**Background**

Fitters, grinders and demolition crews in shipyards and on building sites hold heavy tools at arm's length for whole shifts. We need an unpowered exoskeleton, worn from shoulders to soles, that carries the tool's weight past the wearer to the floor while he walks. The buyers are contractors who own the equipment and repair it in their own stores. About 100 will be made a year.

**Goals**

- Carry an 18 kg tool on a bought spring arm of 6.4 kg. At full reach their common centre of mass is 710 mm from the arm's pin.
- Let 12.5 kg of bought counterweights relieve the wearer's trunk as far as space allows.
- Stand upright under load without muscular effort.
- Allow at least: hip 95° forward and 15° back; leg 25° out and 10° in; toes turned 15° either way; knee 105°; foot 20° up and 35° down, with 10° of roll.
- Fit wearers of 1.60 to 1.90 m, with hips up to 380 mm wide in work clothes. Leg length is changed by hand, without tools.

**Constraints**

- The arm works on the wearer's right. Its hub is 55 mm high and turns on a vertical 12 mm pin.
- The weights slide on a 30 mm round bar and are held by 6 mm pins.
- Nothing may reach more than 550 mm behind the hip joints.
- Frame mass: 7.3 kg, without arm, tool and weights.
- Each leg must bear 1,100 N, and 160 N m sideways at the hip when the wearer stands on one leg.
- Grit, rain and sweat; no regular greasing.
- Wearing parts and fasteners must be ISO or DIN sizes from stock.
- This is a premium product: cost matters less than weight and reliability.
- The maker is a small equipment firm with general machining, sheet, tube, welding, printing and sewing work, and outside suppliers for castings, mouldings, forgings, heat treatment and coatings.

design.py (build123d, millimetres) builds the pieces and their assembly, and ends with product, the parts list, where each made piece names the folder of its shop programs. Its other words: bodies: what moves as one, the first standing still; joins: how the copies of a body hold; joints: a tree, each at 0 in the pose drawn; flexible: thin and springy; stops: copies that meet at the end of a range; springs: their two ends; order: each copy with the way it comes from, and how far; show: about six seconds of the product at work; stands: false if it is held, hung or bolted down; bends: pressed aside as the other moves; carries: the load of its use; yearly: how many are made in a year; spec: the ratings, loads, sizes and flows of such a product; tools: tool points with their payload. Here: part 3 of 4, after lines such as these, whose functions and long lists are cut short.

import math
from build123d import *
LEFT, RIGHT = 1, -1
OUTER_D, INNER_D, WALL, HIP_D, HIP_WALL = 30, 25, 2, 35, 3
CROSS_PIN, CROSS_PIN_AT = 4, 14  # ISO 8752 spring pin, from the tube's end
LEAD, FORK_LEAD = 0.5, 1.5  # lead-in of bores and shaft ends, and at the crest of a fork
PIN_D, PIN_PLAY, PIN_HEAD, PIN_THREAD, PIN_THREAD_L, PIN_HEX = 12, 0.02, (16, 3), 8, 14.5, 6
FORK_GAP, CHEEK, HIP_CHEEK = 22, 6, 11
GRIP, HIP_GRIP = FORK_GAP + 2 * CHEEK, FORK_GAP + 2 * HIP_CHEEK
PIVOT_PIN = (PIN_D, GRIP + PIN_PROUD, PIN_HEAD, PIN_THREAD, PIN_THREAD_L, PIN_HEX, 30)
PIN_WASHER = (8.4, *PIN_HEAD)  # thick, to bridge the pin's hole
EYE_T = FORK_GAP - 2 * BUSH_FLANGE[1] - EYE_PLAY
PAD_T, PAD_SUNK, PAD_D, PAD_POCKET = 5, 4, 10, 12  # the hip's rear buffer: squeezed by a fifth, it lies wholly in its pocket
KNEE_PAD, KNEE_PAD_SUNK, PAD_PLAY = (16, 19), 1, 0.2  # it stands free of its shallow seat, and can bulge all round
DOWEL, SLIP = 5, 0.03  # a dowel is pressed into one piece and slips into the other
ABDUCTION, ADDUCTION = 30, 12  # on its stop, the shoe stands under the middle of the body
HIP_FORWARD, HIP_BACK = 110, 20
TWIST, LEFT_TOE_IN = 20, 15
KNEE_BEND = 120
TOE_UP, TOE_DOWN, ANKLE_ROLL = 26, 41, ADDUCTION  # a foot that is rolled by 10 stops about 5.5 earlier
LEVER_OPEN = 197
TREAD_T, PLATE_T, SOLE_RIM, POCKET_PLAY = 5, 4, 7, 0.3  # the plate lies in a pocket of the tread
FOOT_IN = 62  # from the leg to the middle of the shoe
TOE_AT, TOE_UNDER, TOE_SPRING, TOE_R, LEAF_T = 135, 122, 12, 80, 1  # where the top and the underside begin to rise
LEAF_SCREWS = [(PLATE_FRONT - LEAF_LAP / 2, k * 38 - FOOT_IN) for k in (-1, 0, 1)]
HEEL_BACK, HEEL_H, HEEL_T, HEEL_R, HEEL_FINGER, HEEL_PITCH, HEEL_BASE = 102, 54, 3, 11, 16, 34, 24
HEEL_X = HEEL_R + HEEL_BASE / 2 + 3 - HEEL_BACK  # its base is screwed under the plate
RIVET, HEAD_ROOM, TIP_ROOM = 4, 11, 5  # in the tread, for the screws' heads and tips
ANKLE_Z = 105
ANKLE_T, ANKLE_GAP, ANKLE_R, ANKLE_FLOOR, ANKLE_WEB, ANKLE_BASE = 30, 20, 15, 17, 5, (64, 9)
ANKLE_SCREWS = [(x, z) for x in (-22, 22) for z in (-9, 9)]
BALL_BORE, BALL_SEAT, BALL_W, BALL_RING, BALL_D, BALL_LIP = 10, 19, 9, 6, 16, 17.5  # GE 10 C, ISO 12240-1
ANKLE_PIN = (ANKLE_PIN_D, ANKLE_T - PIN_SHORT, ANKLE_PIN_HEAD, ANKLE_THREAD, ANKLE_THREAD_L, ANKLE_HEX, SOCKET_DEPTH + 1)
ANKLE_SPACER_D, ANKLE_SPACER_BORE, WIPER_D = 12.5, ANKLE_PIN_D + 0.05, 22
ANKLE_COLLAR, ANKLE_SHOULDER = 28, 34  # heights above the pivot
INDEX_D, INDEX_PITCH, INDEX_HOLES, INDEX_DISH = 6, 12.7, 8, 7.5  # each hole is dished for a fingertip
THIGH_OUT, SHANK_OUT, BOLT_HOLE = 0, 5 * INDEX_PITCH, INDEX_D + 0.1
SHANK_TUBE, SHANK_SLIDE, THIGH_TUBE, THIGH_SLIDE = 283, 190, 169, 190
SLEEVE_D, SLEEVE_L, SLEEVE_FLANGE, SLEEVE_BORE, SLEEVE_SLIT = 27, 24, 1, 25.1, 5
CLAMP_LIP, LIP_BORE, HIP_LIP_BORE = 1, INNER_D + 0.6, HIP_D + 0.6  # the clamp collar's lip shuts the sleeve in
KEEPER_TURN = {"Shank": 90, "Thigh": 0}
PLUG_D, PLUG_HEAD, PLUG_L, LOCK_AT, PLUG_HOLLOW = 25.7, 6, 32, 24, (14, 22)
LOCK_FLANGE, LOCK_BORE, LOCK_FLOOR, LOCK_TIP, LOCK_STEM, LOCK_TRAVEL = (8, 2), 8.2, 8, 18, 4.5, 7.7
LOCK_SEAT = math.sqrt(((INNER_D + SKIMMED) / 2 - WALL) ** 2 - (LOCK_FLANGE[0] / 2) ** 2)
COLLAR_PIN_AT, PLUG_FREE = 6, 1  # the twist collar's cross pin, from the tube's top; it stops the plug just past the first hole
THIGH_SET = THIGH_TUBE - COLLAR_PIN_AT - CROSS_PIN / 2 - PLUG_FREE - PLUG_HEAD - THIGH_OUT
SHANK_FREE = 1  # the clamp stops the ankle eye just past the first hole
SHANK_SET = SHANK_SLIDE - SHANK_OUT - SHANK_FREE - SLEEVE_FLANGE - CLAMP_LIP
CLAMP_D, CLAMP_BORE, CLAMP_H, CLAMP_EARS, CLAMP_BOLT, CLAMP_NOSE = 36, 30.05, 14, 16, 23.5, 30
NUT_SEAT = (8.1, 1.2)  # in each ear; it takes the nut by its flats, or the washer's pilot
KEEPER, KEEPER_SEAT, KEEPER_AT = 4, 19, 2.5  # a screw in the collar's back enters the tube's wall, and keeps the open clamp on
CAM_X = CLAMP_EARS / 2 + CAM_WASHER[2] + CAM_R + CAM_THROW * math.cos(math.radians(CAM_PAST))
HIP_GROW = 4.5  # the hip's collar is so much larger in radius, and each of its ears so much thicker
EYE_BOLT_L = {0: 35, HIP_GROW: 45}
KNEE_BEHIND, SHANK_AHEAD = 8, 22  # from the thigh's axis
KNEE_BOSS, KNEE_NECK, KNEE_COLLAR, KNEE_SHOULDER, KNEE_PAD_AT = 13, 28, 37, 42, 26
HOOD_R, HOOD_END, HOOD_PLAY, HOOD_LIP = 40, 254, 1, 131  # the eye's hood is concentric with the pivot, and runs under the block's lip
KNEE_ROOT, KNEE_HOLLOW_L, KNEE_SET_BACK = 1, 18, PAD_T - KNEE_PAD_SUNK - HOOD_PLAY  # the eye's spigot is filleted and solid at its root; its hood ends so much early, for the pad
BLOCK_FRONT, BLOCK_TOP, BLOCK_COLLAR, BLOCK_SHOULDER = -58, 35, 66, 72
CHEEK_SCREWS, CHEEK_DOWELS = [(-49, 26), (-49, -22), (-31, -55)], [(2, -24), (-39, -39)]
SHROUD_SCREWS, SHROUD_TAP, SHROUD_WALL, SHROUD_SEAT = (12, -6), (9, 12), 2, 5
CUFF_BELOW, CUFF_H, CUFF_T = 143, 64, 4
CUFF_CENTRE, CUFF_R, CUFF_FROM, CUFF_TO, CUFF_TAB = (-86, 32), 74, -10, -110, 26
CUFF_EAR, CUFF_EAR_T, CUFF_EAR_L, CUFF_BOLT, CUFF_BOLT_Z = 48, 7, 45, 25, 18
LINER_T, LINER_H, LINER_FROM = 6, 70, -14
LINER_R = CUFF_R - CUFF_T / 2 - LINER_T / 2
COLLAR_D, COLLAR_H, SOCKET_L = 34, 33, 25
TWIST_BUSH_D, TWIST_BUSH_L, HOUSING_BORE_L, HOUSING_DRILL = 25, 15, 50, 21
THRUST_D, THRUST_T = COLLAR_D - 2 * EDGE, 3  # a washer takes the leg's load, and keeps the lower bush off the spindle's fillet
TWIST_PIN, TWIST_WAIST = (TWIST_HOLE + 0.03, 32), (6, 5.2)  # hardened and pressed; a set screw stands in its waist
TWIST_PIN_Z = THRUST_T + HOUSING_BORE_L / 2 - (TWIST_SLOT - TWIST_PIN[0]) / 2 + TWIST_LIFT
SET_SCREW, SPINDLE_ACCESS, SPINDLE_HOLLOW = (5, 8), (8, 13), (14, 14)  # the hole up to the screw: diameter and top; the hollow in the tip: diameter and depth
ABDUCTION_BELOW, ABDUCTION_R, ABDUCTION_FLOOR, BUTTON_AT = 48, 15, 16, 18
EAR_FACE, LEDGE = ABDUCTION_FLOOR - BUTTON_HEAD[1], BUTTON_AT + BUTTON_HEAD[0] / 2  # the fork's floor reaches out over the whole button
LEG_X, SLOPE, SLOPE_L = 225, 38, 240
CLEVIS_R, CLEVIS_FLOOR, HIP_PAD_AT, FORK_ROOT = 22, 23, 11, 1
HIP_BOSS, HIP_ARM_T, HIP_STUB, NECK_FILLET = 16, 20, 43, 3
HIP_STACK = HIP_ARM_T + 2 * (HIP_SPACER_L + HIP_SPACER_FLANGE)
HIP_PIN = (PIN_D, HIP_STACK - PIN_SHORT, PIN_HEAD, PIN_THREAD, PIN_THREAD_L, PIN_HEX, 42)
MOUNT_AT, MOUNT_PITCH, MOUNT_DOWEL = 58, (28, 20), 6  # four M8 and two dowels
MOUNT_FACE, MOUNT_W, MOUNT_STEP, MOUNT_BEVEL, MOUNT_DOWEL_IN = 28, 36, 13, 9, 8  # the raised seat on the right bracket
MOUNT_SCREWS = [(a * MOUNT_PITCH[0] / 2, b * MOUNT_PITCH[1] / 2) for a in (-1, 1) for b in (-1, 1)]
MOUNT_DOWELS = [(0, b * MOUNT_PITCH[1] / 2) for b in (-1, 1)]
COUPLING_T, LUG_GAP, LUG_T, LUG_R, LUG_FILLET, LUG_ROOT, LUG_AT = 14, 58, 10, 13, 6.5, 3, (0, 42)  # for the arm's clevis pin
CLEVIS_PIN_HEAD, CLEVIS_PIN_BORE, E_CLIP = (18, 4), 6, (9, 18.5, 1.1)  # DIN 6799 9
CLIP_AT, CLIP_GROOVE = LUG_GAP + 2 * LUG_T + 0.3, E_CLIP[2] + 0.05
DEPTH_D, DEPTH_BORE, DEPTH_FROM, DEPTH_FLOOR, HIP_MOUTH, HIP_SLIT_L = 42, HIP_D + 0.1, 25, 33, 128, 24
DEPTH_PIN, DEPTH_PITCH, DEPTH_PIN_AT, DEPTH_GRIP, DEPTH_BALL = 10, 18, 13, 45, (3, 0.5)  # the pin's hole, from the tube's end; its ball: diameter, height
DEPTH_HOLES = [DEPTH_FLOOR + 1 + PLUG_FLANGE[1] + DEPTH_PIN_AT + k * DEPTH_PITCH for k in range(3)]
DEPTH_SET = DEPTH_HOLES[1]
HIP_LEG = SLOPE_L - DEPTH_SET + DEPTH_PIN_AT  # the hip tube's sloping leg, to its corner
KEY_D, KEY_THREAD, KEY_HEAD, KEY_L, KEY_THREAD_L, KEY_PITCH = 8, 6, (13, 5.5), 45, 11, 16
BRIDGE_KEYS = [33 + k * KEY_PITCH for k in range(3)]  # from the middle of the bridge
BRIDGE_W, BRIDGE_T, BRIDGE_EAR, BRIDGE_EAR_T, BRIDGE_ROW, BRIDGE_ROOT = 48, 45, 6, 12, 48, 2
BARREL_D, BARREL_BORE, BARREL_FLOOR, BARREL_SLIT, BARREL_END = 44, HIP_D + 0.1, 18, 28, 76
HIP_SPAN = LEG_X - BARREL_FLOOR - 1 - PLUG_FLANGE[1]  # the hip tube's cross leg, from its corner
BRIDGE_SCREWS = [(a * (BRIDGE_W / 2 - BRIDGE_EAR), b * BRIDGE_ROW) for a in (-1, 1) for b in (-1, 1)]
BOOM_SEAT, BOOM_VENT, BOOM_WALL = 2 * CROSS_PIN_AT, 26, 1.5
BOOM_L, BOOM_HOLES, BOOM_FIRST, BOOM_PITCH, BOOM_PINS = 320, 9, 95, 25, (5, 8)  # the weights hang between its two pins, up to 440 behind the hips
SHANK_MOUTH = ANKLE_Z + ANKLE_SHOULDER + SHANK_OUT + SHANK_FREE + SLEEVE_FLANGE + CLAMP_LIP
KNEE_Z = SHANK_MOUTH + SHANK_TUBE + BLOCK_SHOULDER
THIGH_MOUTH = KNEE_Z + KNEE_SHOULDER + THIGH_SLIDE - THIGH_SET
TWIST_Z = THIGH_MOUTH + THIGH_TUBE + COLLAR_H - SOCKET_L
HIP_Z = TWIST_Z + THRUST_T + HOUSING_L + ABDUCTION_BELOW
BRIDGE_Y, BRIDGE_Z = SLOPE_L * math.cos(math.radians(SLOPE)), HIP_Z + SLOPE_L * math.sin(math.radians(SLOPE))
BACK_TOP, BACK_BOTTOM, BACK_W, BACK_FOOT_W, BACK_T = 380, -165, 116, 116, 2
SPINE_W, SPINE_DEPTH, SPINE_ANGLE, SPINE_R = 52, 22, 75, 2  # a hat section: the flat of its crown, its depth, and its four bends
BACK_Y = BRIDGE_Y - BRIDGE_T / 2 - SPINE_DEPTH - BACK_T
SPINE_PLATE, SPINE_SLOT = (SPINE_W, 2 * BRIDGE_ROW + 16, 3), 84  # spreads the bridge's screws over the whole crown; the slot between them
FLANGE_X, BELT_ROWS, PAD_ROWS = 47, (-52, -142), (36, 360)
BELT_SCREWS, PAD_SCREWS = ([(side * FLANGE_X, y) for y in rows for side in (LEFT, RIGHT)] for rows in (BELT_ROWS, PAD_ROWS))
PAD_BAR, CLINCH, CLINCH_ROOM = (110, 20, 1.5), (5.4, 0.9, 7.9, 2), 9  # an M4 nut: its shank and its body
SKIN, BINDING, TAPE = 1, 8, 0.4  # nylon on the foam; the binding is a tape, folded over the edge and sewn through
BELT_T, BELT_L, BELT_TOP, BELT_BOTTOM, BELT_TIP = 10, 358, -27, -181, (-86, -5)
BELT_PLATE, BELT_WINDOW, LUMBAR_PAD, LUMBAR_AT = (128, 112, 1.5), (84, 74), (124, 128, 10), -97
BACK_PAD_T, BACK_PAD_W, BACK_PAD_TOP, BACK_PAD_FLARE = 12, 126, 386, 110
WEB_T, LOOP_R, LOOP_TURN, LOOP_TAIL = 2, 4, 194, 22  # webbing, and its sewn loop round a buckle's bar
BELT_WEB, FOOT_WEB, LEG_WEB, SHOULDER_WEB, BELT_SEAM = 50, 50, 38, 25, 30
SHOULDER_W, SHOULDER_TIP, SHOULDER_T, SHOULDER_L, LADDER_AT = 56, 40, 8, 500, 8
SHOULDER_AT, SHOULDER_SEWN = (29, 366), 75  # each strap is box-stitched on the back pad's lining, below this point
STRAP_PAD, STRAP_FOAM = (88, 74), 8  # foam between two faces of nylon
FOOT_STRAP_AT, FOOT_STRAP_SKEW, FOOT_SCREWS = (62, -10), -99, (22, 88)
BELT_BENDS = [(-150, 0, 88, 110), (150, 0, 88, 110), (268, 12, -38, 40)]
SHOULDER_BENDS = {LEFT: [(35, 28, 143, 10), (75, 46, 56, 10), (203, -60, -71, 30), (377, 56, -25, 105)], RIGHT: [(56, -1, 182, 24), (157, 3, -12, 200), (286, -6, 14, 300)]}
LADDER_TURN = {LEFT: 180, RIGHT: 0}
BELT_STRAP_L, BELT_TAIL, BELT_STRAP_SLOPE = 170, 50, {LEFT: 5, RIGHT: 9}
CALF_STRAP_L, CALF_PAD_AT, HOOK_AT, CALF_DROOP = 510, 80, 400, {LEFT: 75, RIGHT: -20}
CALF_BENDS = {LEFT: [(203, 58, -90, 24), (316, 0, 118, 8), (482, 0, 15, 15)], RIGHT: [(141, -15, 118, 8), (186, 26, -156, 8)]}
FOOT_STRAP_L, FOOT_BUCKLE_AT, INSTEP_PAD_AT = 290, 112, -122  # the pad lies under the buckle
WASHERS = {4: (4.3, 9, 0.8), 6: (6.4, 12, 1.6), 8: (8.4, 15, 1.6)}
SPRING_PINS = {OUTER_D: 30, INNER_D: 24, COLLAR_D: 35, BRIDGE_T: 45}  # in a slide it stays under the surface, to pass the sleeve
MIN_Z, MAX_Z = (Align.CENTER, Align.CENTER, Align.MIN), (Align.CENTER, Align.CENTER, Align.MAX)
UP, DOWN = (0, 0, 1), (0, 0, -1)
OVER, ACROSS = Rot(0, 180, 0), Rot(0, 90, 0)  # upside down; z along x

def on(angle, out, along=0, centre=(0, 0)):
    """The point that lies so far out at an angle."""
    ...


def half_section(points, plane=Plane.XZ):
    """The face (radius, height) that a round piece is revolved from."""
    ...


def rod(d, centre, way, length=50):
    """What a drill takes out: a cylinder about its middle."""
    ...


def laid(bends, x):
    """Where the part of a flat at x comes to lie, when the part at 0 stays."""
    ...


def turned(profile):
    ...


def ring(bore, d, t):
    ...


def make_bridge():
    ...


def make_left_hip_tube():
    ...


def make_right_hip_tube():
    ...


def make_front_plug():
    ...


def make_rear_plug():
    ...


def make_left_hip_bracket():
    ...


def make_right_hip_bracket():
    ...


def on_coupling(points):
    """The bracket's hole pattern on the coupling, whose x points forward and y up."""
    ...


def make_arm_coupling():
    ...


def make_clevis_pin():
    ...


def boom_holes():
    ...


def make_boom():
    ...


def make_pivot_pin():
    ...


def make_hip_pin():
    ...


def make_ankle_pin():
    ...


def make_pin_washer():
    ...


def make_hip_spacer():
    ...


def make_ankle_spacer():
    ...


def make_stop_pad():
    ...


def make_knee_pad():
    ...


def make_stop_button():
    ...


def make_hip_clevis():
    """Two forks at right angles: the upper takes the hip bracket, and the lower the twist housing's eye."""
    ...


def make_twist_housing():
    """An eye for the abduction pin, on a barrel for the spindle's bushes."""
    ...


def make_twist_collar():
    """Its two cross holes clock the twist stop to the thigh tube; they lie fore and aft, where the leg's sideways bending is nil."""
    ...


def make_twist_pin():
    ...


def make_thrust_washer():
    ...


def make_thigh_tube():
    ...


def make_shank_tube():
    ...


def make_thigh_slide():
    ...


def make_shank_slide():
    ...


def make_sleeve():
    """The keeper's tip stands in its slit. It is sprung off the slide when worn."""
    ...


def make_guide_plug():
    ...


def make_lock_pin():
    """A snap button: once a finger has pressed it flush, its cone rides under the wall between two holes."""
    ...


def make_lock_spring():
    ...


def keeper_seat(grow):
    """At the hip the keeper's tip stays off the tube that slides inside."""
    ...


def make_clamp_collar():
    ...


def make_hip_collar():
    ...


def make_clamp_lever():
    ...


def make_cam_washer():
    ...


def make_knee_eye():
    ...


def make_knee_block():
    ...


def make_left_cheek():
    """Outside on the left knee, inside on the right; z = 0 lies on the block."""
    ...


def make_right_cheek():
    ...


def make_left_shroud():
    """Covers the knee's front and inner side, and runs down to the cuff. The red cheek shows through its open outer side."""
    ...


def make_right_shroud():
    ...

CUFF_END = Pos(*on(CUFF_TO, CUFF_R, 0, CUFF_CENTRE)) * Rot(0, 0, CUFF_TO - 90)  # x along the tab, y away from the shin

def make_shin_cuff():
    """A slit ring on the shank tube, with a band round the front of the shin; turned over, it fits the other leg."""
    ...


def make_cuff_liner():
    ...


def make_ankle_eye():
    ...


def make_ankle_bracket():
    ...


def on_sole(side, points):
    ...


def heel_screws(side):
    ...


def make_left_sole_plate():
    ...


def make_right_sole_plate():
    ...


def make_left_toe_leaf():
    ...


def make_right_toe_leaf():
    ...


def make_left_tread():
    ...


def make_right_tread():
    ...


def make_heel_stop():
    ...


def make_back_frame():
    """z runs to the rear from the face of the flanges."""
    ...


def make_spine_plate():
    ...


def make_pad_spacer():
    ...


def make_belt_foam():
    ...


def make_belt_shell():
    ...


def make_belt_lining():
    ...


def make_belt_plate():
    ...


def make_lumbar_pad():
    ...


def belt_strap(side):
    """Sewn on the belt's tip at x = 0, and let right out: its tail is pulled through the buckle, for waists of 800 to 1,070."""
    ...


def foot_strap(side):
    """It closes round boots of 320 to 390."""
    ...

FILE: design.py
# ---------------------------------------------------------------- bought parts

def with_key(profile, key, top, deep):
    with BuildPart() as screw:
        revolve(half_section(profile), Axis.Z)
        with BuildSketch(Plane.XY.offset(top)):
            RegularPolygon(key / 2, 6, major_radius=False)
        extrude(amount=-deep, mode=Mode.SUBTRACT)
    return screw.part


def shank(d, length):
    return [(0, -length), (d / 2 - 0.5, -length), (d / 2, 0.5 - length)]


def cap_screw(d, length):  # ISO 4762
    head, key = {4: (7, 3), 5: (8.5, 4), 6: (10, 5), 8: (13, 6)}[d]
    return with_key(shank(d, length) + [(d / 2, 0), (head / 2, 0), (head / 2, 0.9 * d), (head / 2 - 0.1 * d, d), (0, d)], key, d, 0.55 * d)


def button_screw(d, length):  # ISO 7380
    head, h, key = {4: (7.6, 2.2, 2.5), 5: (9.5, 2.75, 3), 6: (10.5, 3.3, 4)}[d]
    return with_key(shank(d, length) + [(d / 2, 0), (head / 2, 0), (head / 2, 0.15 * h), (0.42 * head, 0.55 * h), (0.25 * head, h), (0, h)], key, h, 0.6 * h)


def countersunk_screw(d, length):  # ISO 10642
    return with_key(shank(d, length) + [(d / 2, -0.62 * d), (1.12 * d, 0), (0, 0)], 0.6 * d, 0, 0.44 * d)


def wafer_screw(d, length):
    """Its head is 9 across and 1 high."""
    return with_key(shank(d, length) + [(d / 2, 0), (4.5, 0), (4.5, 0.4), (3.5, 1), (0, 1)], 2, 1, 2)


def set_screw(d, length):  # ISO 4026
    return with_key([(0, -length), (0.38 * d, -length), (d / 2, 0.12 * d - length), (d / 2, 0), (0, 0)], d / 2, 0, 0.6 * d)


def shoulder_screw(length):  # ISO 7379
    r, thread, (head, h) = (KEY_D - SLIP) / 2, KEY_THREAD / 2, KEY_HEAD
    return with_key(shank(KEY_THREAD, length + KEY_THREAD_L) + [(thread, -length), (r, -length), (r, 0), (head / 2, 0), (head / 2, h - LEAD), (head / 2 - LEAD, h), (0, h)], 4, h, 3.3)


def clinch_nut():
    shank_d, shank_l, body, h = CLINCH
    return turned([(2, -shank_l), (shank_d / 2, -shank_l), (shank_d / 2, 0), (body / 2, 0), (body / 2, h), (2, h)])


def locknut(d):  # ISO 10511
    flats, hexagon, h = {4: (7, 3.2, 5), 5: (8, 4.7, 6.2), 6: (10, 5.2, 7), 8: (13, 6.8, 9.2)}[d]
    with BuildPart() as nut:
        with BuildSketch():
            RegularPolygon(flats / 2, 6, major_radius=False)
        extrude(amount=hexagon)
        with Locations((0, 0, hexagon)):
            Cone(0.47 * flats, 0.4 * flats, h - hexagon, align=MIN_Z)
        Hole(d / 2)
    return nut.part


def dowel(d, length):  # ISO 2338
    return turned([(0, 0), (d / 2 - LEAD, 0), (d / 2, LEAD), (d / 2, length - LEAD), (d / 2 - LEAD, length), (0, length)])


def rivet(grip):
    r, head, h = RIVET / 2, 3.5, 2.4
    return turned([(0, h), (2, 0.75 * h), (head, 0), (r, 0), (r, -grip), (head, -grip), (2, -grip - 0.75 * h), (0, -grip - h)])


def flanged_bush(bore, d, length, flange, t):
    return turned([(bore / 2 + 0.3, t), (bore / 2, t - 0.3), (bore / 2, -length), (d / 2 - 0.4, -length), (d / 2, 0.6 - length), (d / 2, 0), (flange / 2, 0), (flange / 2, t)])


def wiper():
    """A sponge washer that is stretched on the ankle's spacer; squeezed by a third, it follows the whole roll."""
    return ring(ANKLE_SPACER_D, WIPER_D, (ANKLE_GAP - BALL_W) / 2)  # 8 thick when free, and drawn as it is fitted


def tube_plug():
    """A plug for the end of a tube of 30 x 1.5; its thin ribs are 0.9 larger than the bore, and bend back in it."""
    r = OUTER_D / 2 - BOOM_WALL
    ribs = [point for z in (-12, -8, -4) for point in ((r - 2, z), (r + 0.45, z + 0.6), (r + 0.45, z + 1.2), (r - 2, z + 1.2))]
    return turned([(0, 1.5), (r - 3.5, 1.5), (r - 3.5, -12), *ribs, (r - 2, 0), (OUTER_D / 2, 0), (OUTER_D / 2, 2), (OUTER_D / 2 - 2, 4), (0, 4)])


def open_ring(bore, d, t, gap):
    """An E-clip or a retaining ring, open toward +x."""
    with BuildPart() as clip:
        add(ring(bore, d, t))
        with Locations((d / 2, 0)):
            Box(d, gap, 4 * t, mode=Mode.SUBTRACT)
    return clip.part


def ball_ring(outer):
    """The outer ring or the ball of the ankle's spherical bearing."""
    with BuildPart() as part:
        if outer:
            Cylinder(BALL_SEAT / 2, BALL_RING)
            Sphere(BALL_D / 2 + 0.02, mode=Mode.SUBTRACT)
        else:
            Sphere(BALL_D / 2)
            Box(BALL_D + 1, BALL_D + 1, BALL_W, mode=Mode.INTERSECT)
            Hole(BALL_BORE / 2)
    return part.part


def eye_bolt(length):  # DIN 444 M5, its shank along -x
    with BuildPart() as bolt:
        Cylinder(6, 6)
        add(rod(5, (-length / 2, 0, 0), (1, 0, 0), length))
        Hole((DOWEL + 0.06) / 2)
    return bolt.part


def detent_pin():
    """A quick-release pin with a pull ring and a sprung ball under the tube."""
    r = (INDEX_D - 0.05) / 2
    with BuildPart() as pin:
        revolve(half_section([(0, -38), (r - 1, -38), (r, -37), (r, 0), (5, 0), (5, 9), (0, 9)]), Axis.Z)
        with Locations((r - 1, 0, -OUTER_D - 1.5)):
            Sphere(1.5)
        with Locations(Pos(0, 0, 15) * Rot(90, 0, 0)):
            Torus(10, 1.2)
    return pin.part


def depth_pin():
    """A quick-release pin with a pull ring; its sprung ball is a piece of its own."""
    r, (ball, proud), tip = (DEPTH_PIN - 0.05) / 2, DEPTH_BALL, -DEPTH_GRIP - 7
    with BuildPart() as pin:
        revolve(half_section([(0, tip), (r - 1.5, tip), (r, tip + 1.5), (r, 0), (6.5, 0), (6.5, 6), (0, 6)]), Axis.Z)
        add(rod(ball + 0.05, (r, 0, -DEPTH_GRIP), (1, 0, 0), 2 * (ball + proud)), mode=Mode.SUBTRACT)
        with Locations(Pos(0, 0, 12.5) * Rot(90, 0, 0)):
            Torus(10, 1.2)
    return pin.part


def buckle(width, length, t, kind):
    """A moulded buckle for webbing of this width, about the bar that the webbing turns round; its body lies toward +x."""
    half = width / 2 + 5
    with BuildPart() as body:
        with BuildSketch():
            with Locations((length / 2 - 4, 0)):
                RectangleRounded(length + 8, 2 * half, 5)
            with Locations((-3, 0)):
                Rectangle(16, width + 2, mode=Mode.SUBTRACT)
            if kind == "plug":  # two sprung prongs and a guide between them
                with Locations(*[(length, way * half * 0.42) for way in (1, -1)]):
                    RectangleRounded(2 * length - 32, half * 0.55, 4, mode=Mode.SUBTRACT)
            if kind == "socket":  # the windows for the prongs
                with Locations(*[(length * 0.55, way * (half + 8)) for way in (1, -1)]):
                    Circle(15, mode=Mode.SUBTRACT)
            if kind == "frame":  # a second slot, for the free end
                with Locations((length - 14, 0)):
                    Rectangle(6, width + 2, mode=Mode.SUBTRACT)
        extrude(amount=t / 2, both=True)
        add(rod(2 * LOOP_R - WEB_T, (0, 0, 0), (0, 1, 0), width + 4))
        if kind == "socket":
            with Locations((length, 0, 0)):
                Box(2 * length - 28, width - 8, t - 4, mode=Mode.SUBTRACT)
    return body.part


# ---------------------------------------------------------------- where everything goes, in the order in which it is put together

places, bodies = {}, {"frame": []}
order, joins, joints, stops, springs, tools, pressed_aside = [], [], [], [], [], [], []
NAME = {LEFT: "left", RIGHT: "right"}
SIDEWAYS = Location(Plane.YZ)  # x to the rear, y up, z to the wearer's left


def point(place, *at):
    return [round(v, 3) for v in (place * Pos(*at or (0, 0, 0))).position]


def heading(place, way):
    return [round(v, 5) for v in (place * Pos(way)).position - place.position]


def put(steps, piece, place, body, way=UP, travel=60, **how):
    """Places one more copy of a piece on a body; it comes in along way, in its own coordinates."""
    places.setdefault(piece, []).append(place)
    copy = f"{piece}-{len(places[piece])}"
    bodies.setdefault(body, []).append(copy)
    if steps is not None:
        steps.append({"put": [copy]} | (how if "in_place" in how or "path" in how or not steps else {"from": heading(place, way), "travel": travel, **how}))
    return copy


def group(name, steps):
    order.append({"group": name, "steps": steps})
    return "@" + name


def bring(steps, what, place, way, travel=60, **how):
    steps.append({"put": what if isinstance(what, list) else [what]} | ({"from": heading(place, way), "travel": travel, **how} if steps else {}))


def join(a, b, how):
    joins.append([a, b, how])


def joint(name, kind, on_body, moves, place, axis, reach, ends=(), **words):
    joints.append({"name": name, "type": kind, "on": on_body, "moves": moves, "at": point(place), "axis": heading(place, axis), "range": reach, **words})
    stops.extend({"joint": name, "at": at, "between": list(pair)} for at, pair in zip(reach, ends))


def nut_on(steps, d, place, body):
    """A washer and a locknut on the face at place."""
    washer, size = ("Pin washer", PIN_WASHER) if d == PIN_THREAD else (f"Washer M{d}", WASHERS[d])
    put(steps, washer, place, body, travel=25)
    put(steps, f"Locknut M{d}", place * Pos(0, 0, size[2]), body, travel=25)


def screw_on(steps, piece, place, body):
    """An M4 screw with a washer under its head, on the face at place."""
    put(steps, "Washer M4", place, body, travel=15)
    put(steps, piece, place * Pos(0, 0, WASHERS[4][2]), body, travel=30)


def pin_through(steps, place, body, piece="Pivot pin", grip=GRIP, size=PIVOT_PIN, **how):
    """A shoulder pin through a fork whose middle is at place, its head toward +z."""
    put(steps, piece, place * Pos(0, 0, grip / 2), body, **how)
    nut_on(steps, size[3], place * OVER * Pos(0, 0, max(grip, size[1]) - grip / 2), body)


def bushed(steps, eye, place, body):
    for turn in (Location(), OVER):
        join(put(steps, "Flanged bush", place * turn * Pos(0, 0, EYE_T / 2), body), eye, "press")


def stop_pad(steps, piece, seat, sunk, fitting, body):
    """A pad in its pocket; seat lies on the fitting's face, with y pointing out of it."""
    pad = put(steps, piece, seat * Pos(0, PAD_T / 2 - sunk, 0) * Rot(-90, 0, 0), body, travel=10)
    join(pad, fitting, "glue")
    return pad


def keyed(steps, place):
    """A shoulder screw along place's z, through a barrel of the bridge; a washer lets the nut close the slit."""
    head = place * Pos(0, 0, BARREL_D / 2)
    put(steps, "Washer M8", head, "frame", travel=15)
    put(steps, "Shoulder screw", head * Pos(0, 0, WASHERS[KEY_D][2]), "frame", travel=70)
    nut_on(steps, KEY_THREAD, place * OVER * Pos(0, 0, BARREL_D / 2), "frame")


def pinned(steps, fitting, pipe, d, place, body):
    """Bonded, and a spring pin through both along place's x."""
    join(fitting, pipe, "glue")
    pin = put(steps, f"Spring pin {d}", place * ACROSS * Pos(0, 0, -SPRING_PINS[d] / 2), body)
    join(pin, pipe, "press")
    join(pin, fitting, "press")
    return pin


def clamp(steps, pipe, mouth, body, way, lever_body, grow=0):
    """A collar on a tube's slit end, drawn shut from its +x or -x side by a cam lever; its lip lies under mouth."""
    middle, ear = mouth * Pos(0, 0, CLAMP_H / 2 - CLAMP_LIP), CLAMP_EARS / 2 + grow
    collar, place = put(steps, "Hip collar" if grow else "Clamp collar", middle, body, DOWN, 80), middle * (OVER if way < 0 else Location())
    join(collar, pipe, "clamp")
    put(steps, "Button screw M4x6", middle * Pos(0, keeper_seat(grow), KEEPER_AT) * Rot(-90, 0, 0), body, travel=20)
    bolt = place * Pos(0, -CLAMP_BOLT - grow, 0) * ACROSS
    washer = put(steps, "Cam washer", bolt * Pos(0, 0, ear), body)
    pivot, aside = place * Pos(CAM_X + grow, -CLAMP_BOLT - grow, 0), []
    lever = put(aside, "Clamp lever", pivot, lever_body)
    put(aside, f"Eye bolt M5x{EYE_BOLT_L[grow]}", pivot, body, (0, -1, 0))
    join(put(aside, "Dowel 5x14", pivot * Pos(0, 0, -CLAMP_H / 2), lever_body), lever, "press")
    bring(steps, group(lever_body, aside), place, (1, 0, 0))
    joint(lever_body, "hinge", body, lever_body, pivot, DOWN, [0, LEVER_OPEN], [(lever, collar), (lever, washer)], holds_by=[lever, washer])
    put(steps, "Locknut M5", bolt * OVER * Pos(0, 0, ear - NUT_SEAT[1]) * Rot(0, 0, 90), body, travel=20)
    return collar


def telescope(side, limb, mouth, slide_top, slide_l, upper, lower):
    """The two tubes of a thigh or shank, with plug, snap button, sleeve and clamp; mouth: the outer tube's lower end."""
    name, steps, out = f"{NAME[side]} {limb.lower()}", [], mouth * Rot(0, 0, 90 - side * KEEPER_TURN[limb])
    top = out * Pos(0, 0, slide_top)
    button = top * Pos(LOCK_SEAT, 0, -LOCK_AT) * ACROSS
    plug = put(steps, "Guide plug", top, lower)
    spring = put(steps, "Lock spring", button * Pos(0, 0, -LOCK_SEAT - LOCK_FLOOR), lower)
    pin = put(steps, "Lock pin", button, f"{name} lock")
    pressed = {pin: [round(LOCK_TRAVEL * v, 3) for v in heading(button, DOWN)]}
    inner = put(steps, f"{limb} slide", top * Pos(0, 0, -slide_l), lower, DOWN, aside=pressed)
    sleeve = put(steps, "Sleeve", mouth, upper, DOWN, slide_l)
    outer = put(steps, f"{limb} tube", out, upper, UP, slide_top + 20, aside=pressed)
    join(plug, inner, "press")
    collar = clamp(steps, outer, mouth * Pos(0, 0, -SLEEVE_FLANGE), upper, side, f"{name} lever")
    joint(f"{name} lock", "slide", lower, f"{name} lock", button, DOWN, [0, LOCK_TRAVEL], [(pin, inner), (pin, plug)])
    springs.append({"copy": spring, "from": [lower, point(button, 0, 0, -LOCK_SEAT - LOCK_FLOOR)], "to": [f"{name} lock", point(button, 0, 0, -LOCK_FLANGE[1])]})

    def length_joint(inward, shortest):
        """The holes reach from the shortest to 88.9 more; beyond the last, the plug lands on the sleeve and keeps the slide in."""
        joint(f"{name} length", "slide", upper, lower, mouth, DOWN, [-round(inward, 1), round(slide_top - SLEEVE_L, 1)], [shortest(plug, collar), (plug, sleeve)],
              holds_by=[pin, outer], after={f"{name} lever": 90, f"{name} lock": LOCK_TRAVEL}, lifted=True)
    return steps, outer, inner, length_joint


def padded(steps, strap, seat, body):
    """A faced foam pad on the side of a strap that seat's z points to."""
    layers = (("Pad face", SKIN / 2), ("Strap pad", SKIN + STRAP_FOAM / 2), ("Pad face", 1.5 * SKIN + STRAP_FOAM))
    back, foam, front = (put(steps, piece, seat * Pos(0, 0, WEB_T / 2 + z), body, travel=12) for piece, z in layers)
    joins.extend([[back, strap, "sew"], [foam, back, "glue"], [front, foam, "glue"]])


def leg_frame(side):
    """On the floor under the thigh's axis."""
    return Pos(side * LEG_X, 0, 0) * Rot(0, 0, -LEFT_TOE_IN * (side == LEFT))


def sole_frame(side):
    return leg_frame(side) * Pos(0, -SHANK_AHEAD, TREAD_T + PLATE_T) * Rot(0, 0, -90)


def foot_strap_frame(side):
    return sole_frame(side) * Pos(FOOT_STRAP_AT[0], side * FOOT_STRAP_AT[1], WEB_T / 2) * Rot(0, 0, side * FOOT_STRAP_SKEW)


def cuff_frame(side):
    return leg_frame(side) * Pos(0, -SHANK_AHEAD, KNEE_Z - CUFF_BELOW) * (OVER if side == RIGHT else Location())


def calf_strap_frame(side):
    return cuff_frame(side) * CUFF_END * Pos(CUFF_TAB / 2, (CUFF_T + WEB_T) / 2, 0) * Rot(-90, 0, 0) * Rot(0, 0, CALF_DROOP[side])


def foot(side, ankle):
    body, Side, steps, sole = f"{NAME[side]} foot", NAME[side].title(), [], sole_frame(side)
    place, bends, aside = foot_strap_frame(side), foot_strap(side)[2], []
    end = place * laid(bends, -FOOT_BUCKLE_AT)
    catch = put(aside, "Foot buckle", end * Pos(-FOOT_BUCKLE_AT, 0, -LOOP_R) * Rot(0, 0, 180), body)
    strap = put(aside, f"{Side} foot strap", place, body, in_place="threaded")
    join(catch, strap, "sew")
    padded(aside, strap, end * Pos(INSTEP_PAD_AT, 0, 0), body)
    plate = put(steps, f"{Side} sole plate", sole * Pos(0, 0, -PLATE_T / 2), body)
    bring(steps, group(f"{NAME[side]} binding", aside), sole, UP)
    for x in FOOT_SCREWS:
        put(steps, "Wafer screw M4x6", place * Pos(x, 0, WEB_T / 2), body, travel=15)
    put(steps, "Ankle bracket", ankle, body, (0, 1, 0))
    for x, y in ANKLE_SCREWS:
        put(steps, "Button screw M5x12", sole * Pos(x, y, -PLATE_T) * OVER, body)
    put(steps, "Heel stop", sole * Pos(HEEL_X, -side * FOOT_IN, -PLATE_T - HEEL_T / 2) * Rot(0, 0, 180), body, DOWN, 80)
    for x, y in heel_screws(side):
        put(steps, "Countersunk screw M4x8", sole * Pos(x, y, 0), body)
    tread = put(steps, f"{Side} tread", sole, body, DOWN)
    join(tread, plate, "glue")
    leaf = put(steps, f"{Side} toe leaf", sole * Pos(0, 0, -LEAF_T / 2), body, travel=15)
    joins.extend([[leaf, tread, "glue"], [leaf, plate, "glue"]])
    for x, y in on_sole(side, LEAF_SCREWS):
        put(steps, "Wafer screw M4x4", sole * Pos(x, y, 0), body, travel=15)
    return group(body, steps)

def leg(side, bracket):
    name, Side, frame = NAME[side], NAME[side].title(), leg_frame(side)
    clevis_body, housing_body, thigh, knee_body, shank, ankle_body = (f"{name} {part}" for part in ("hip", "thigh top", "thigh", "thigh slide", "shank", "shank slide"))
    outward = OVER if side == RIGHT else Location()
    top, shin = Pos(side * LEG_X, 0, 0), frame * Pos(0, -SHANK_AHEAD, 0)
    hip_at, knee, ankle = top * Pos(0, 0, HIP_Z) * SIDEWAYS, frame * Pos(0, KNEE_BEHIND, KNEE_Z) * SIDEWAYS, shin * Pos(0, 0, ANKLE_Z) * SIDEWAYS
    splay = top * Location(Plane((0, 0, HIP_Z - ABDUCTION_BELOW), x_dir=(-side, 0, 0), z_dir=(0, side, 0)))

    # hip clevis
    steps = []
    clevis = put(steps, "Hip clevis", hip_at, clevis_body)
    hip_pad = stop_pad(steps, "Stop pad", hip_at * Pos(HIP_PAD_AT, -CLEVIS_FLOOR), PAD_SUNK, clevis, clevis_body)
    for turn in (Location(), OVER):
        join(put(steps, "Hip bush", hip_at * turn * Pos(0, 0, HIP_GRIP / 2), clevis_body), clevis, "press")
    whole_clevis = group(f"{name} clevis", steps)

    # twist joint
    steps, aside, spindle = [], [], frame * Pos(0, 0, TWIST_Z)
    housing = put(steps, "Twist housing", splay, housing_body)
    bushed(steps, housing, splay, housing_body)
    button = put(steps, "Stop button", splay * Rot(0, 0, -ADDUCTION) * Pos(BUTTON_AT, EAR_FACE) * Rot(-90, 0, 0), housing_body, travel=15)
    join(button, housing, "press")
    for z in (HOUSING_BORE_L - TWIST_BUSH_L, 0):
        join(put(steps, "Twist bush", spindle * Pos(0, 0, THRUST_T + z), housing_body, DOWN), housing, "press")
    collar = put(aside, "Twist collar", spindle, thigh)
    put(aside, "Thrust washer", spindle, thigh)
    bring(steps, group(f"{name} spindle", aside), frame, DOWN)
    twist_pin = put(steps, "Twist pin", spindle * Pos(0, 0, TWIST_PIN_Z) * Rot(90, 0, 0), thigh)
    join(twist_pin, collar, "press")
    put(steps, "Set screw M5x8", spindle * Pos(0, 0, TWIST_PIN_Z - TWIST_WAIST[0] / 2 - SET_SCREW[1]) * OVER, thigh)
    twist_joint = group(f"{name} twist joint", steps)

    # knee eye, and the thigh
    steps = []
    eye = put(steps, "Knee eye", knee, knee_body)
    bushed(steps, eye, knee, knee_body)
    knee_pad = stop_pad(steps, "Knee pad", knee * Rot(0, 0, HOOD_END) * Pos(KNEE_PAD_AT, -KNEE_SET_BACK), KNEE_PAD_SUNK, eye, knee_body)
    knee_eye = group(f"{name} knee eye", steps)
    steps, thigh_tube, thigh_slide, thigh_length = telescope(side, "Thigh", frame * Pos(0, 0, THIGH_MOUTH), THIGH_SET, THIGH_SLIDE, thigh, knee_body)
    bring(steps, knee_eye, frame, DOWN)
    pinned(steps, eye, thigh_slide, INNER_D, frame * Pos(0, 0, KNEE_Z + KNEE_SHOULDER + CROSS_PIN_AT) * Rot(0, 0, 90), knee_body)
    bring(steps, twist_joint, frame, UP)
    collar_pin = pinned(steps, collar, thigh_tube, COLLAR_D, frame * Pos(0, 0, THIGH_MOUTH + THIGH_TUBE - COLLAR_PIN_AT) * Rot(0, 0, 90), thigh)
    bring(steps, whole_clevis, top, UP)
    pin_through(steps, splay * outward * OVER, clevis_body)
    whole_thigh = group(thigh, steps)

    # ankle eye, and the shank
    steps = []
    ankle_eye = put(steps, "Ankle eye", ankle, ankle_body)
    race, ball = put(None, "Ankle bearing ring", ankle, ankle_body), put(None, "Ankle bearing ball", ankle, f"{name} foot")
    bring(steps, [race, ball], ankle, UP)
    join(race, ankle_eye, "press")
    join(put(steps, "Retaining ring", ankle * Pos(0, 0, BALL_RING / 2), ankle_body, travel=15), ankle_eye, "snap")
    for turn in (Location(), OVER):
        join(put(steps, "Ankle spacer", ankle * turn * Pos(0, 0, BALL_W / 2), f"{name} foot"), ball, "press")
        pressed_aside.append([put(steps, "Wiper", ankle * turn * Pos(0, 0, BALL_W / 2), f"{name} foot"), ankle_eye])
    lower_eye, whole_foot = group(f"{name} ankle eye", steps), foot(side, ankle)
    steps, shank_tube, shank_slide, shank_length = telescope(side, "Shank", shin * Pos(0, 0, SHANK_MOUTH), SHANK_SET, SHANK_SLIDE, shank, ankle_body)
    bring(steps, lower_eye, frame, DOWN)
    pinned(steps, ankle_eye, shank_slide, INNER_D, shin * Pos(0, 0, ANKLE_Z + ANKLE_SHOULDER + CROSS_PIN_AT), ankle_body)
    cuff_at = cuff_frame(side)
    cuff = put(steps, "Shin cuff", cuff_at, shank, (0, 0, side), 100)
    join(cuff, shank_tube, "clamp")
    for way in (1, -1):
        ear = cuff_at * Rot(0, 0, CUFF_EAR) * Pos(CUFF_BOLT, 0, way * CUFF_BOLT_Z) * Rot(90, 0, 0)
        screw_on(steps, "Button screw M4x25", ear * Pos(0, 0, CUFF_EAR_T + 1), shank)
        nut_on(steps, 4, ear * OVER * Pos(0, 0, CUFF_EAR_T + 1), shank)
    liner = cuff_at * Pos(*on(LINER_FROM, LINER_R, 0, CUFF_CENTRE)) * Rot(0, 0, LINER_FROM - 90) * Rot(90, 0, 0) * Pos(-4, 0, 0)
    join(put(steps, "Cuff liner", liner, shank, (-0.45, 0, 0.89), 30), cuff, "glue")
    block = put(steps, "Knee block", knee, shank, (0, 1, 0))
    pinned(steps, block, shank_tube, OUTER_D, shin * Pos(0, 0, KNEE_Z - BLOCK_SHOULDER - CROSS_PIN_AT), shank)

    # the knee is closed round the thigh's eye
    for x, y in CHEEK_DOWELS:
        join(put(steps, "Dowel 5x32", knee * Pos(x, y, -16), shank), block, "press")
    for way, piece in ((-side, f"{Side} inner cheek"), (side, f"{Side} outer cheek")):
        face = knee * (OVER if way < 0 else Location())
        if way == side:
            bring(steps, whole_thigh, face, UP)
        put(steps, piece, knee * Pos(0, 0, way * FORK_GAP / 2), shank, (0, 0, way))
        for x, y in CHEEK_SCREWS:
            put(steps, "Countersunk screw M5x16", face * Pos(way * x, y, GRIP / 2), shank)
    pin_through(steps, knee * outward * OVER, shank)  # its flat head lies under the shroud, toward the wearer
    put(steps, f"{Side} shroud", knee, shank, (-1, 0, 0), 120)
    for y in SHROUD_SCREWS:
        put(steps, "Cap screw M4x12", knee * Pos(BLOCK_FRONT - SHROUD_SEAT, y, 0) * Rot(0, -90, 0), shank)
    bring(steps, whole_foot, frame, DOWN)
    pin_through(steps, ankle * outward * OVER, f"{name} foot", "Ankle pin", ANKLE_T, ANKLE_PIN)
    place, bends = calf_strap_frame(side), CALF_BENDS[side]
    aside = []
    strap = put(aside, f"{Side} calf strap", place, shank)
    padded(aside, strap, place * Pos(CALF_PAD_AT, 0, 0) * OVER, shank)
    join(put(aside, f"{Side} loop tape", place, shank, (-0.3, 0.65, 0.7), 120), strap, "sew")
    for piece, x in (("Strap doubler", 0), ("Hook patch", HOOK_AT)):
        join(put(aside, piece, place * laid(bends, x) * Pos(x, 0, WEB_T), shank, travel=12), strap, "sew")
    bring(steps, group(f"{name} calf strap", aside), place, UP, 15)
    put(steps, "Washer M4", place * Pos(0, 0, 1.5 * WEB_T), shank, travel=15)
    put(steps, "Rivet 4x8.8", place * Pos(0, 0, 1.5 * WEB_T + WASHERS[RIVET][2]), shank, travel=15)

    turned_in = LEFT_TOE_IN * (side == LEFT)
    joint(f"{name} hip", "hinge", f"{name} hip bracket", clevis_body, hip_at, DOWN, [-HIP_BACK, HIP_FORWARD], [(bracket, hip_pad), (bracket, clevis)], holds_by="hand", lifted=True)
    joint(f"{name} abduction", "hinge", clevis_body, housing_body, splay, DOWN, [-ADDUCTION, ABDUCTION], [(button, clevis), (housing, clevis)], holds_by="hand", lifted=True)
    joint(f"{name} twist", "hinge", housing_body, thigh, top * Pos(0, 0, TWIST_Z), (0, 0, side), [turned_in - TWIST, turned_in + TWIST], [(twist_pin, housing)] * 2, holds_by="hand")
    thigh_length(THIGH_OUT + PLUG_FREE, lambda plug, clamp_collar: (plug, collar_pin))
    joint(f"{name} knee", "hinge", knee_body, shank, knee, UP, [0, KNEE_BEND], [(knee_pad, block), (eye, block)], holds_by="hand", lifted=True)
    shank_length(SHANK_OUT + SHANK_FREE, lambda plug, clamp_collar: (ankle_eye, clamp_collar))
    roll = [-ANKLE_ROLL, ANKLE_ROLL]
    joint(f"{name} ankle", "ball", ankle_body, f"{name} foot", ankle, DOWN, {"tilt": roll, "lean": roll, "turn": [-TOE_DOWN, TOE_UP]}, holds_by="hand", lifted=True)
    return group(f"{name} leg", steps), hip_at * outward * OVER


def hip_side(side):
    """The bent tube with its plugs, and the bracket that slides on it and that the leg hangs on."""
    name, Side, body, steps = NAME[side], NAME[side].title(), f"{NAME[side]} hip bracket", []
    pivot = Pos(side * LEG_X, 0, HIP_Z) * SIDEWAYS
    arm, corner = pivot * Rot(0, 0, SLOPE), Pos(side * LEG_X, BRIDGE_Y, BRIDGE_Z) * Rot(SLOPE, 0, 0)
    bracket = put(steps, f"{Side} hip bracket", arm, body)
    if side == RIGHT:
        arm_coupling(steps, bracket, arm * Pos(MOUNT_AT, 0, -MOUNT_FACE) * Rot(0, 0, -SLOPE) * OVER, body)
    clamp(steps, bracket, arm * Location(Plane((HIP_MOUTH, 0, 0), x_dir=UP, z_dir=(-1, 0, 0))), body, side, f"{name} hip lever", HIP_GROW)
    whole_bracket, steps = group(f"{name} bracket", steps), []
    pipe = put(steps, f"{Side} hip tube", corner, "frame")
    front = put(steps, "Front plug", corner * Location(Plane((0, -HIP_LEG, 0), x_dir=UP, z_dir=(0, 1, 0))), "frame", DOWN)
    rear = put(steps, "Rear plug", Location(Plane((side * (LEG_X - HIP_SPAN), BRIDGE_Y, BRIDGE_Z), x_dir=UP, z_dir=(side, 0, 0))), "frame", DOWN)
    joins.extend([[front, pipe, "glue"], [rear, pipe, "glue"]])
    bring(steps, whole_bracket, arm, (-1, 0, 0), 100)
    whole_slide, steps = group(f"{name} hip slide", steps), []

    head = arm * Location(Plane((DEPTH_SET, HIP_STUB / 2, 0), x_dir=(1, 0, 0), z_dir=(0, 1, 0)))
    (d, proud), catch = DEPTH_BALL, f"{name} depth ball"
    ball_at = head * Pos((DEPTH_PIN - d) / 2 + proud, 0, -DEPTH_GRIP)
    pin, ball = put(None, "Depth pin", head, f"{name} depth pin"), put(None, "Depth pin ball", ball_at, catch)
    bring(steps, [pin, ball], head, UP)
    bring(steps, whole_slide, head, DOWN, 70, aside={ball: [round(proud * v, 3) for v in heading(head, (-1, 0, 0))]})
    pulled, seated = DEPTH_GRIP + 10, DEPTH_SET - DEPTH_HOLES[0] + 1
    joint(f"{name} hip depth", "slide", "frame", body, arm * Pos(HIP_MOUTH, 0, 0), (-1, 0, 0), [-seated, HIP_MOUTH - DEPTH_FLOOR - seated + 2], [(bracket, front)],
          holds_by=[pin, pipe], after={f"{name} hip lever": 90, catch: proud, f"{name} depth pin": pulled}, comes_out=True, lifted=True)
    joint(f"{name} depth pin", "slide", body, f"{name} depth pin", head, UP, [0, pulled], [(pin, bracket)], holds_by=[ball, bracket], after={catch: proud}, comes_out=True)
    joint(catch, "slide", f"{name} depth pin", catch, ball_at, (-1, 0, 0), [0, proud], holds_by=[ball, pin])
    return group(f"{name} hip frame", steps), bracket, pipe


def arm_coupling(steps, bracket, place, body):
    for x, y in on_coupling(MOUNT_DOWELS):
        join(put(steps, "Dowel 6x14", place * Pos(x, y, 1 - MOUNT_DOWEL_IN), body), bracket, "press")
    coupling = put(steps, "Arm coupling", place, body)
    for x, y in on_coupling(MOUNT_SCREWS):
        put(steps, "Countersunk screw M8x25", place * Pos(x, y, COUPLING_T), body)
    axis = place * Pos(LUG_AT[0], 0, LUG_AT[1]) * Rot(-90, 0, 0)
    for turn in (Location(), OVER):
        join(put(steps, "Flanged bush", axis * turn * Pos(0, 0, -LUG_GAP / 2), body, travel=20), coupling, "press")
    head = axis * Pos(0, 0, LUG_GAP / 2 + LUG_T)
    put(steps, "Clevis pin", head, body, travel=100)
    put(steps, "E-clip", head * Pos(0, 0, -CLIP_AT - E_CLIP[2]), body, (-1, 0, 0), 25)
    tools.append({"on": coupling, "at": point(axis), "payload_kg": 18})


BRIDGE_AT = Location(Plane((0, BRIDGE_Y, BRIDGE_Z), x_dir=(-1, 0, 0), z_dir=(0, 1, 0)))
FRONT = Pos(0, BACK_Y, BRIDGE_Z) * Location(Plane.XZ)  # on the back frame's front face: x to the wearer's left, y up, z forward
BELT_AT, BACK_PAD_AT = FRONT * Pos(0, 0, BELT_T / 2), FRONT * Pos(0, 0, BACK_PAD_T / 2)


def belt_strap_frame(side):
    x = side * (BELT_L - BELT_SEAM)
    return BELT_AT * laid(BELT_BENDS, x) * Pos(x, sum(BELT_TIP) / 2, -(BELT_T + WEB_T) / 2) * Rot(0, 0, 90 - 90 * side + BELT_STRAP_SLOPE[side])


def shoulder_frame(side):
    return FRONT * Pos(side * SHOULDER_AT[0], SHOULDER_AT[1], BACK_PAD_T + SHOULDER_T / 2) * Rot(0, 0, 90)


def ladder_frame(side):
    return shoulder_frame(side) * laid(SHOULDER_BENDS[side], SHOULDER_L) * Pos(SHOULDER_L + LADDER_AT, 0, -SHOULDER_T / 2 - LOOP_R - WEB_T) * Rot(0, 0, 180) * Rot(LADDER_TURN[side], 0, 0)


def padded_belt():
    """Foam between two skins of nylon, bound at the edge, with a strap and half of the buckle at each tip."""
    steps = []
    foam = put(steps, "Belt foam", BELT_AT, "frame")
    shell, lining = (put(steps, piece, BELT_AT * Pos(0, 0, face * (BELT_T - SKIN) / 2), "frame", (0, 0, face), 250) for piece, face in (("Belt shell", -1), ("Belt lining", 1)))
    edgings = [put(steps, f"{NAME[side].title()} binding", BELT_AT, "frame", in_place="wound") for side in (LEFT, RIGHT)]
    for skin in (shell, lining):
        joins.extend([[skin, foam, "glue"], *([edging, skin, "sew"] for edging in edgings)])
    for side in (LEFT, RIGHT):
        place, bends, aside = belt_strap_frame(side), belt_strap(side)[2], []
        catch = put(aside, "Buckle socket" if side == LEFT else "Buckle plug", place * laid(bends, BELT_STRAP_L) * Pos(BELT_STRAP_L, 0, LOOP_R), "frame")
        strap = put(aside, f"{NAME[side].title()} belt strap", place, "frame", in_place="threaded")
        bring(steps, group(f"{NAME[side]} belt end", aside), place, DOWN, 30)
        join(strap, shell, "sew")
        join(catch, strap, "sew")
    join(put(steps, "Pull tab", BELT_AT * laid(BELT_BENDS, -66) * Pos(-74, BELT_BOTTOM + 22, (BELT_T + WEB_T) / 2) * Rot(0, 0, -85), "frame"), lining, "sew")
    return group("belt", steps)


def clinched(steps, plate, place, points):
    """Clinch nuts in the face at place."""
    for x, y in points:
        join(put(steps, "Clinch nut M4", place * Pos(x, y, 0), "frame", travel=15), plate, "press")


def back_pad():
    """Foam between a shell and a lining, with both shoulder straps; it comes off the frame as one."""
    steps = []
    shell = put(steps, "Back shell", FRONT * Pos(0, 0, SKIN / 2), "frame")
    for y in PAD_ROWS:
        aside = []
        bar = put(aside, "Pad bar", FRONT * Pos(0, y, SKIN + PAD_BAR[2] / 2), "frame")
        clinched(aside, bar, FRONT * Pos(0, y, SKIN + PAD_BAR[2]), [(side * FLANGE_X, 0) for side in (LEFT, RIGHT)])
        bring(steps, group(f"pad bar at {y}", aside), FRONT, UP, 20)
        join(bar, shell, "glue")
    foam = put(steps, "Back foam", BACK_PAD_AT, "frame")
    lining = put(steps, "Back lining", FRONT * Pos(0, 0, BACK_PAD_T - SKIN / 2), "frame")
    edging = put(steps, "Back binding", BACK_PAD_AT, "frame", in_place="wound")
    for skin in (shell, lining):
        joins.extend([[skin, foam, "glue"], [edging, skin, "sew"]])
    for side in (LEFT, RIGHT):
        Side, ladder, aside = NAME[side].title(), ladder_frame(side), []
        shoulder = put(aside, f"{Side} shoulder shell", shoulder_frame(side) * Pos(0, 0, (WEB_T - SHOULDER_T) / 2), "frame")
        join(put(aside, f"{Side} shoulder pad", shoulder_frame(side) * Pos(0, 0, WEB_T / 2), "frame", in_place="threaded"), shoulder, "glue")
        lock = put(aside, "Ladder lock", ladder, "frame", (0, 0, -math.cos(math.radians(LADDER_TURN[side]))), 20)
        strap = put(aside, f"{Side} shoulder strap", ladder * Pos(-5, 0, -LOOP_R), "frame", in_place="threaded")
        bring(steps, group(f"{NAME[side]} shoulder", aside), FRONT, UP, 30)
        joins.extend([[shoulder, lining, "sew"], [strap, lining, "sew"]])
        join(lock, shoulder, "sew")  # by a short loop of webbing round its far bar
        join(strap, lock, "sew")
    return group("back pad", steps)


def harness(steps):
    put(steps, "Back frame", FRONT * OVER, "frame", DOWN)
    put(steps, "Spine plate", FRONT * Pos(0, 0, SPINE_PLATE[2] / 2 - SPINE_DEPTH), "frame")
    for x, y in BRIDGE_SCREWS:
        put(steps, "Button screw M6x16", FRONT * Pos(x, y, SPINE_PLATE[2] - SPINE_DEPTH), "frame")
    bring(steps, padded_belt(), FRONT, UP, 80)
    aside = []
    plate = put(aside, "Belt plate", FRONT * Pos(0, 0, BELT_T + BELT_PLATE[2] / 2), "frame")
    for x, y in BELT_SCREWS:
        put(steps, "Pad spacer", FRONT * Pos(x, y, 0), "frame", travel=20)
    clinched(aside, plate, FRONT * Pos(0, 0, BELT_T + BELT_PLATE[2]), BELT_SCREWS)
    join(put(aside, "Lumbar pad", FRONT * Pos(0, LUMBAR_AT, BELT_T + BELT_PLATE[2] + LUMBAR_PAD[2] / 2), "frame"), plate, "glue")
    bring(steps, group("lumbar plate", aside), FRONT, UP)
    for x, y in BELT_SCREWS:
        put(steps, "Button screw M4x16", FRONT * Pos(x, y, -BACK_T) * OVER, "frame", travel=30)
    bring(steps, back_pad(), FRONT, UP, 30)
    for x, y in PAD_SCREWS:
        screw_on(steps, "Button screw M4x8", FRONT * Pos(x, y, -BACK_T) * OVER, "frame")


def lay_out():
    steps = []
    bridge = put(steps, "Bridge", BRIDGE_AT, "frame")
    boom_at = BRIDGE_AT * Pos(0, 0, BRIDGE_T / 2 - BOOM_SEAT) * Rot(0, 0, 90)
    boom = put(steps, "Boom", boom_at, "frame")
    pinned(steps, bridge, boom, BRIDGE_T, boom_at * Pos(0, 0, BOOM_SEAT - CROSS_PIN_AT), "frame")
    join(put(steps, "Boom cap", boom_at * Pos(0, 0, BOOM_L), "frame"), boom, "press")
    for k in BOOM_PINS:
        join(put(steps, "Detent pin", boom_at * Pos(OUTER_D / 2, 0, boom_holes()[k]) * ACROSS, "frame"), boom, "snap")
    for side in (LEFT, RIGHT):
        whole_side, bracket, pipe = hip_side(side)
        bring(steps, whole_side, Location(), (side, 0, 0), 80)
        for x in BRIDGE_KEYS[:2]:
            keyed(steps, Pos(side * x, BRIDGE_Y, BRIDGE_Z))
        join(bridge, pipe, "clamp")
        whole_leg, inward = leg(side, bracket)
        bring(steps, whole_leg, Location(), (0, -1, 0), 100)
        body = f"{NAME[side]} hip bracket"
        for turn in (Location(), OVER):
            put(steps, "Hip spacer", inward * turn * Pos(0, 0, HIP_ARM_T / 2), body, travel=30)
        pin_through(steps, inward, body, "Hip pin", HIP_STACK, HIP_PIN, path=[[-side * 80, 0, 0], [0, -250, 0]])  # its flat head faces the wearer
    harness(steps)
    order.extend(steps)


lay_out()


def copies(piece, shape):
    return [place * shape for place in places[piece]]


if __name__ == "__main__":
    left_cheek, right_cheek = make_left_cheek(), make_right_cheek()
    assembly = Compound(children=[
        *copies("Bridge", make_bridge()),  # Bridge
        *copies("Boom", make_boom()),  # Boom
        *copies("Left hip tube", make_left_hip_tube()),  # Left hip tube
        *copies("Right hip tube", make_right_hip_tube()),  # Right hip tube
        *copies("Front plug", make_front_plug()),  # Front plug
        *copies("Rear plug", make_rear_plug()),  # Rear plug
        *copies("Left hip bracket", make_left_hip_bracket()),  # Left hip bracket
        *copies("Right hip bracket", make_right_hip_bracket()),  # Right hip bracket
        *copies("Arm coupling", make_arm_coupling()),  # Arm coupling
        *copies("Clevis pin", make_clevis_pin()),  # Clevis pin
        *copies("Pivot pin", make_pivot_pin()),  # Pivot pin
        *copies("Hip pin", make_hip_pin()),  # Hip pin
        *copies("Pin washer", make_pin_washer()),  # Pin washer
        *copies("Hip spacer", make_hip_spacer()),  # Hip spacer
        *copies("Stop pad", make_stop_pad()),  # Stop pad
        *copies("Knee pad", make_knee_pad()),  # Knee pad
        *copies("Stop button", make_stop_button()),  # Stop button
        *copies("Hip clevis", make_hip_clevis()),  # Hip clevis
        *copies("Twist housing", make_twist_housing()),  # Twist housing
        *copies("Twist collar", make_twist_collar()),  # Twist collar
        *copies("Twist pin", make_twist_pin()),  # Twist pin
        *copies("Thrust washer", make_thrust_washer()),  # Thrust washer
        *copies("Thigh tube", make_thigh_tube()),  # Thigh tube
        *copies("Thigh slide", make_thigh_slide()),  # Thigh slide
        *copies("Shank tube", make_shank_tube()),  # Shank tube
        *copies("Shank slide", make_shank_slide()),  # Shank slide
        *copies("Sleeve", make_sleeve()),  # Sleeve
        *copies("Guide plug", make_guide_plug()),  # Guide plug
        *copies("Lock pin", make_lock_pin()),  # Lock pin
        *copies("Lock spring", make_lock_spring()),  # Lock spring
        *copies("Clamp collar", make_clamp_collar()),  # Clamp collar
        *copies("Hip collar", make_hip_collar()),  # Hip collar
        *copies("Clamp lever", make_clamp_lever()),  # Clamp lever
        *copies("Cam washer", make_cam_washer()),  # Cam washer
        *copies("Knee eye", make_knee_eye()),  # Knee eye
        *copies("Knee block", make_knee_block()),  # Knee block
        *copies("Left outer cheek", left_cheek),  # Left outer cheek
        *copies("Right inner cheek", left_cheek),  # Right inner cheek
        *copies("Right outer cheek", right_cheek),  # Right outer cheek
        *copies("Left inner cheek", right_cheek),  # Left inner cheek
        *copies("Left shroud", make_left_shroud()),  # Left shroud
        *copies("Right shroud", make_right_shroud()),  # Right shroud
        *copies("Shin cuff", make_shin_cuff()),  # Shin cuff
        *copies("Cuff liner", make_cuff_liner()),  # Cuff liner
        *copies("Ankle eye", make_ankle_eye()),  # Ankle eye
        *copies("Ankle bracket", make_ankle_bracket()),  # Ankle bracket
        *copies("Ankle pin", make_ankle_pin()),  # Ankle pin
        *copies("Ankle spacer", make_ankle_spacer()),  # Ankle spacer
        *copies("Left sole plate", make_left_sole_plate()),  # Left sole plate
        *copies("Right sole plate", make_right_sole_plate()),  # Right sole plate
        *copies("Left tread", make_left_tread()),  # Left tread
        *copies("Right tread", make_right_tread()),  # Right tread
        *copies("Left toe leaf", make_left_toe_leaf()),  # Left toe leaf
        *copies("Right toe leaf", make_right_toe_leaf()),  # Right toe leaf
        *copies("Heel stop", make_heel_stop()),  # Heel stop
        *copies("Back frame", make_back_frame()),  # Back frame
        *copies("Spine plate", make_spine_plate()),  # Spine plate
        *copies("Pad spacer", make_pad_spacer()),  # Pad spacer
        *copies("Belt foam", make_belt_foam()),  # Belt foam
        *copies("Belt shell", make_belt_shell()),  # Belt shell
        *copies("Belt lining", make_belt_lining()),  # Belt lining
        *copies("Belt plate", make_belt_plate()),  # Belt plate
        *copies("Lumbar pad", make_lumbar_pad()),  # Lumbar pad
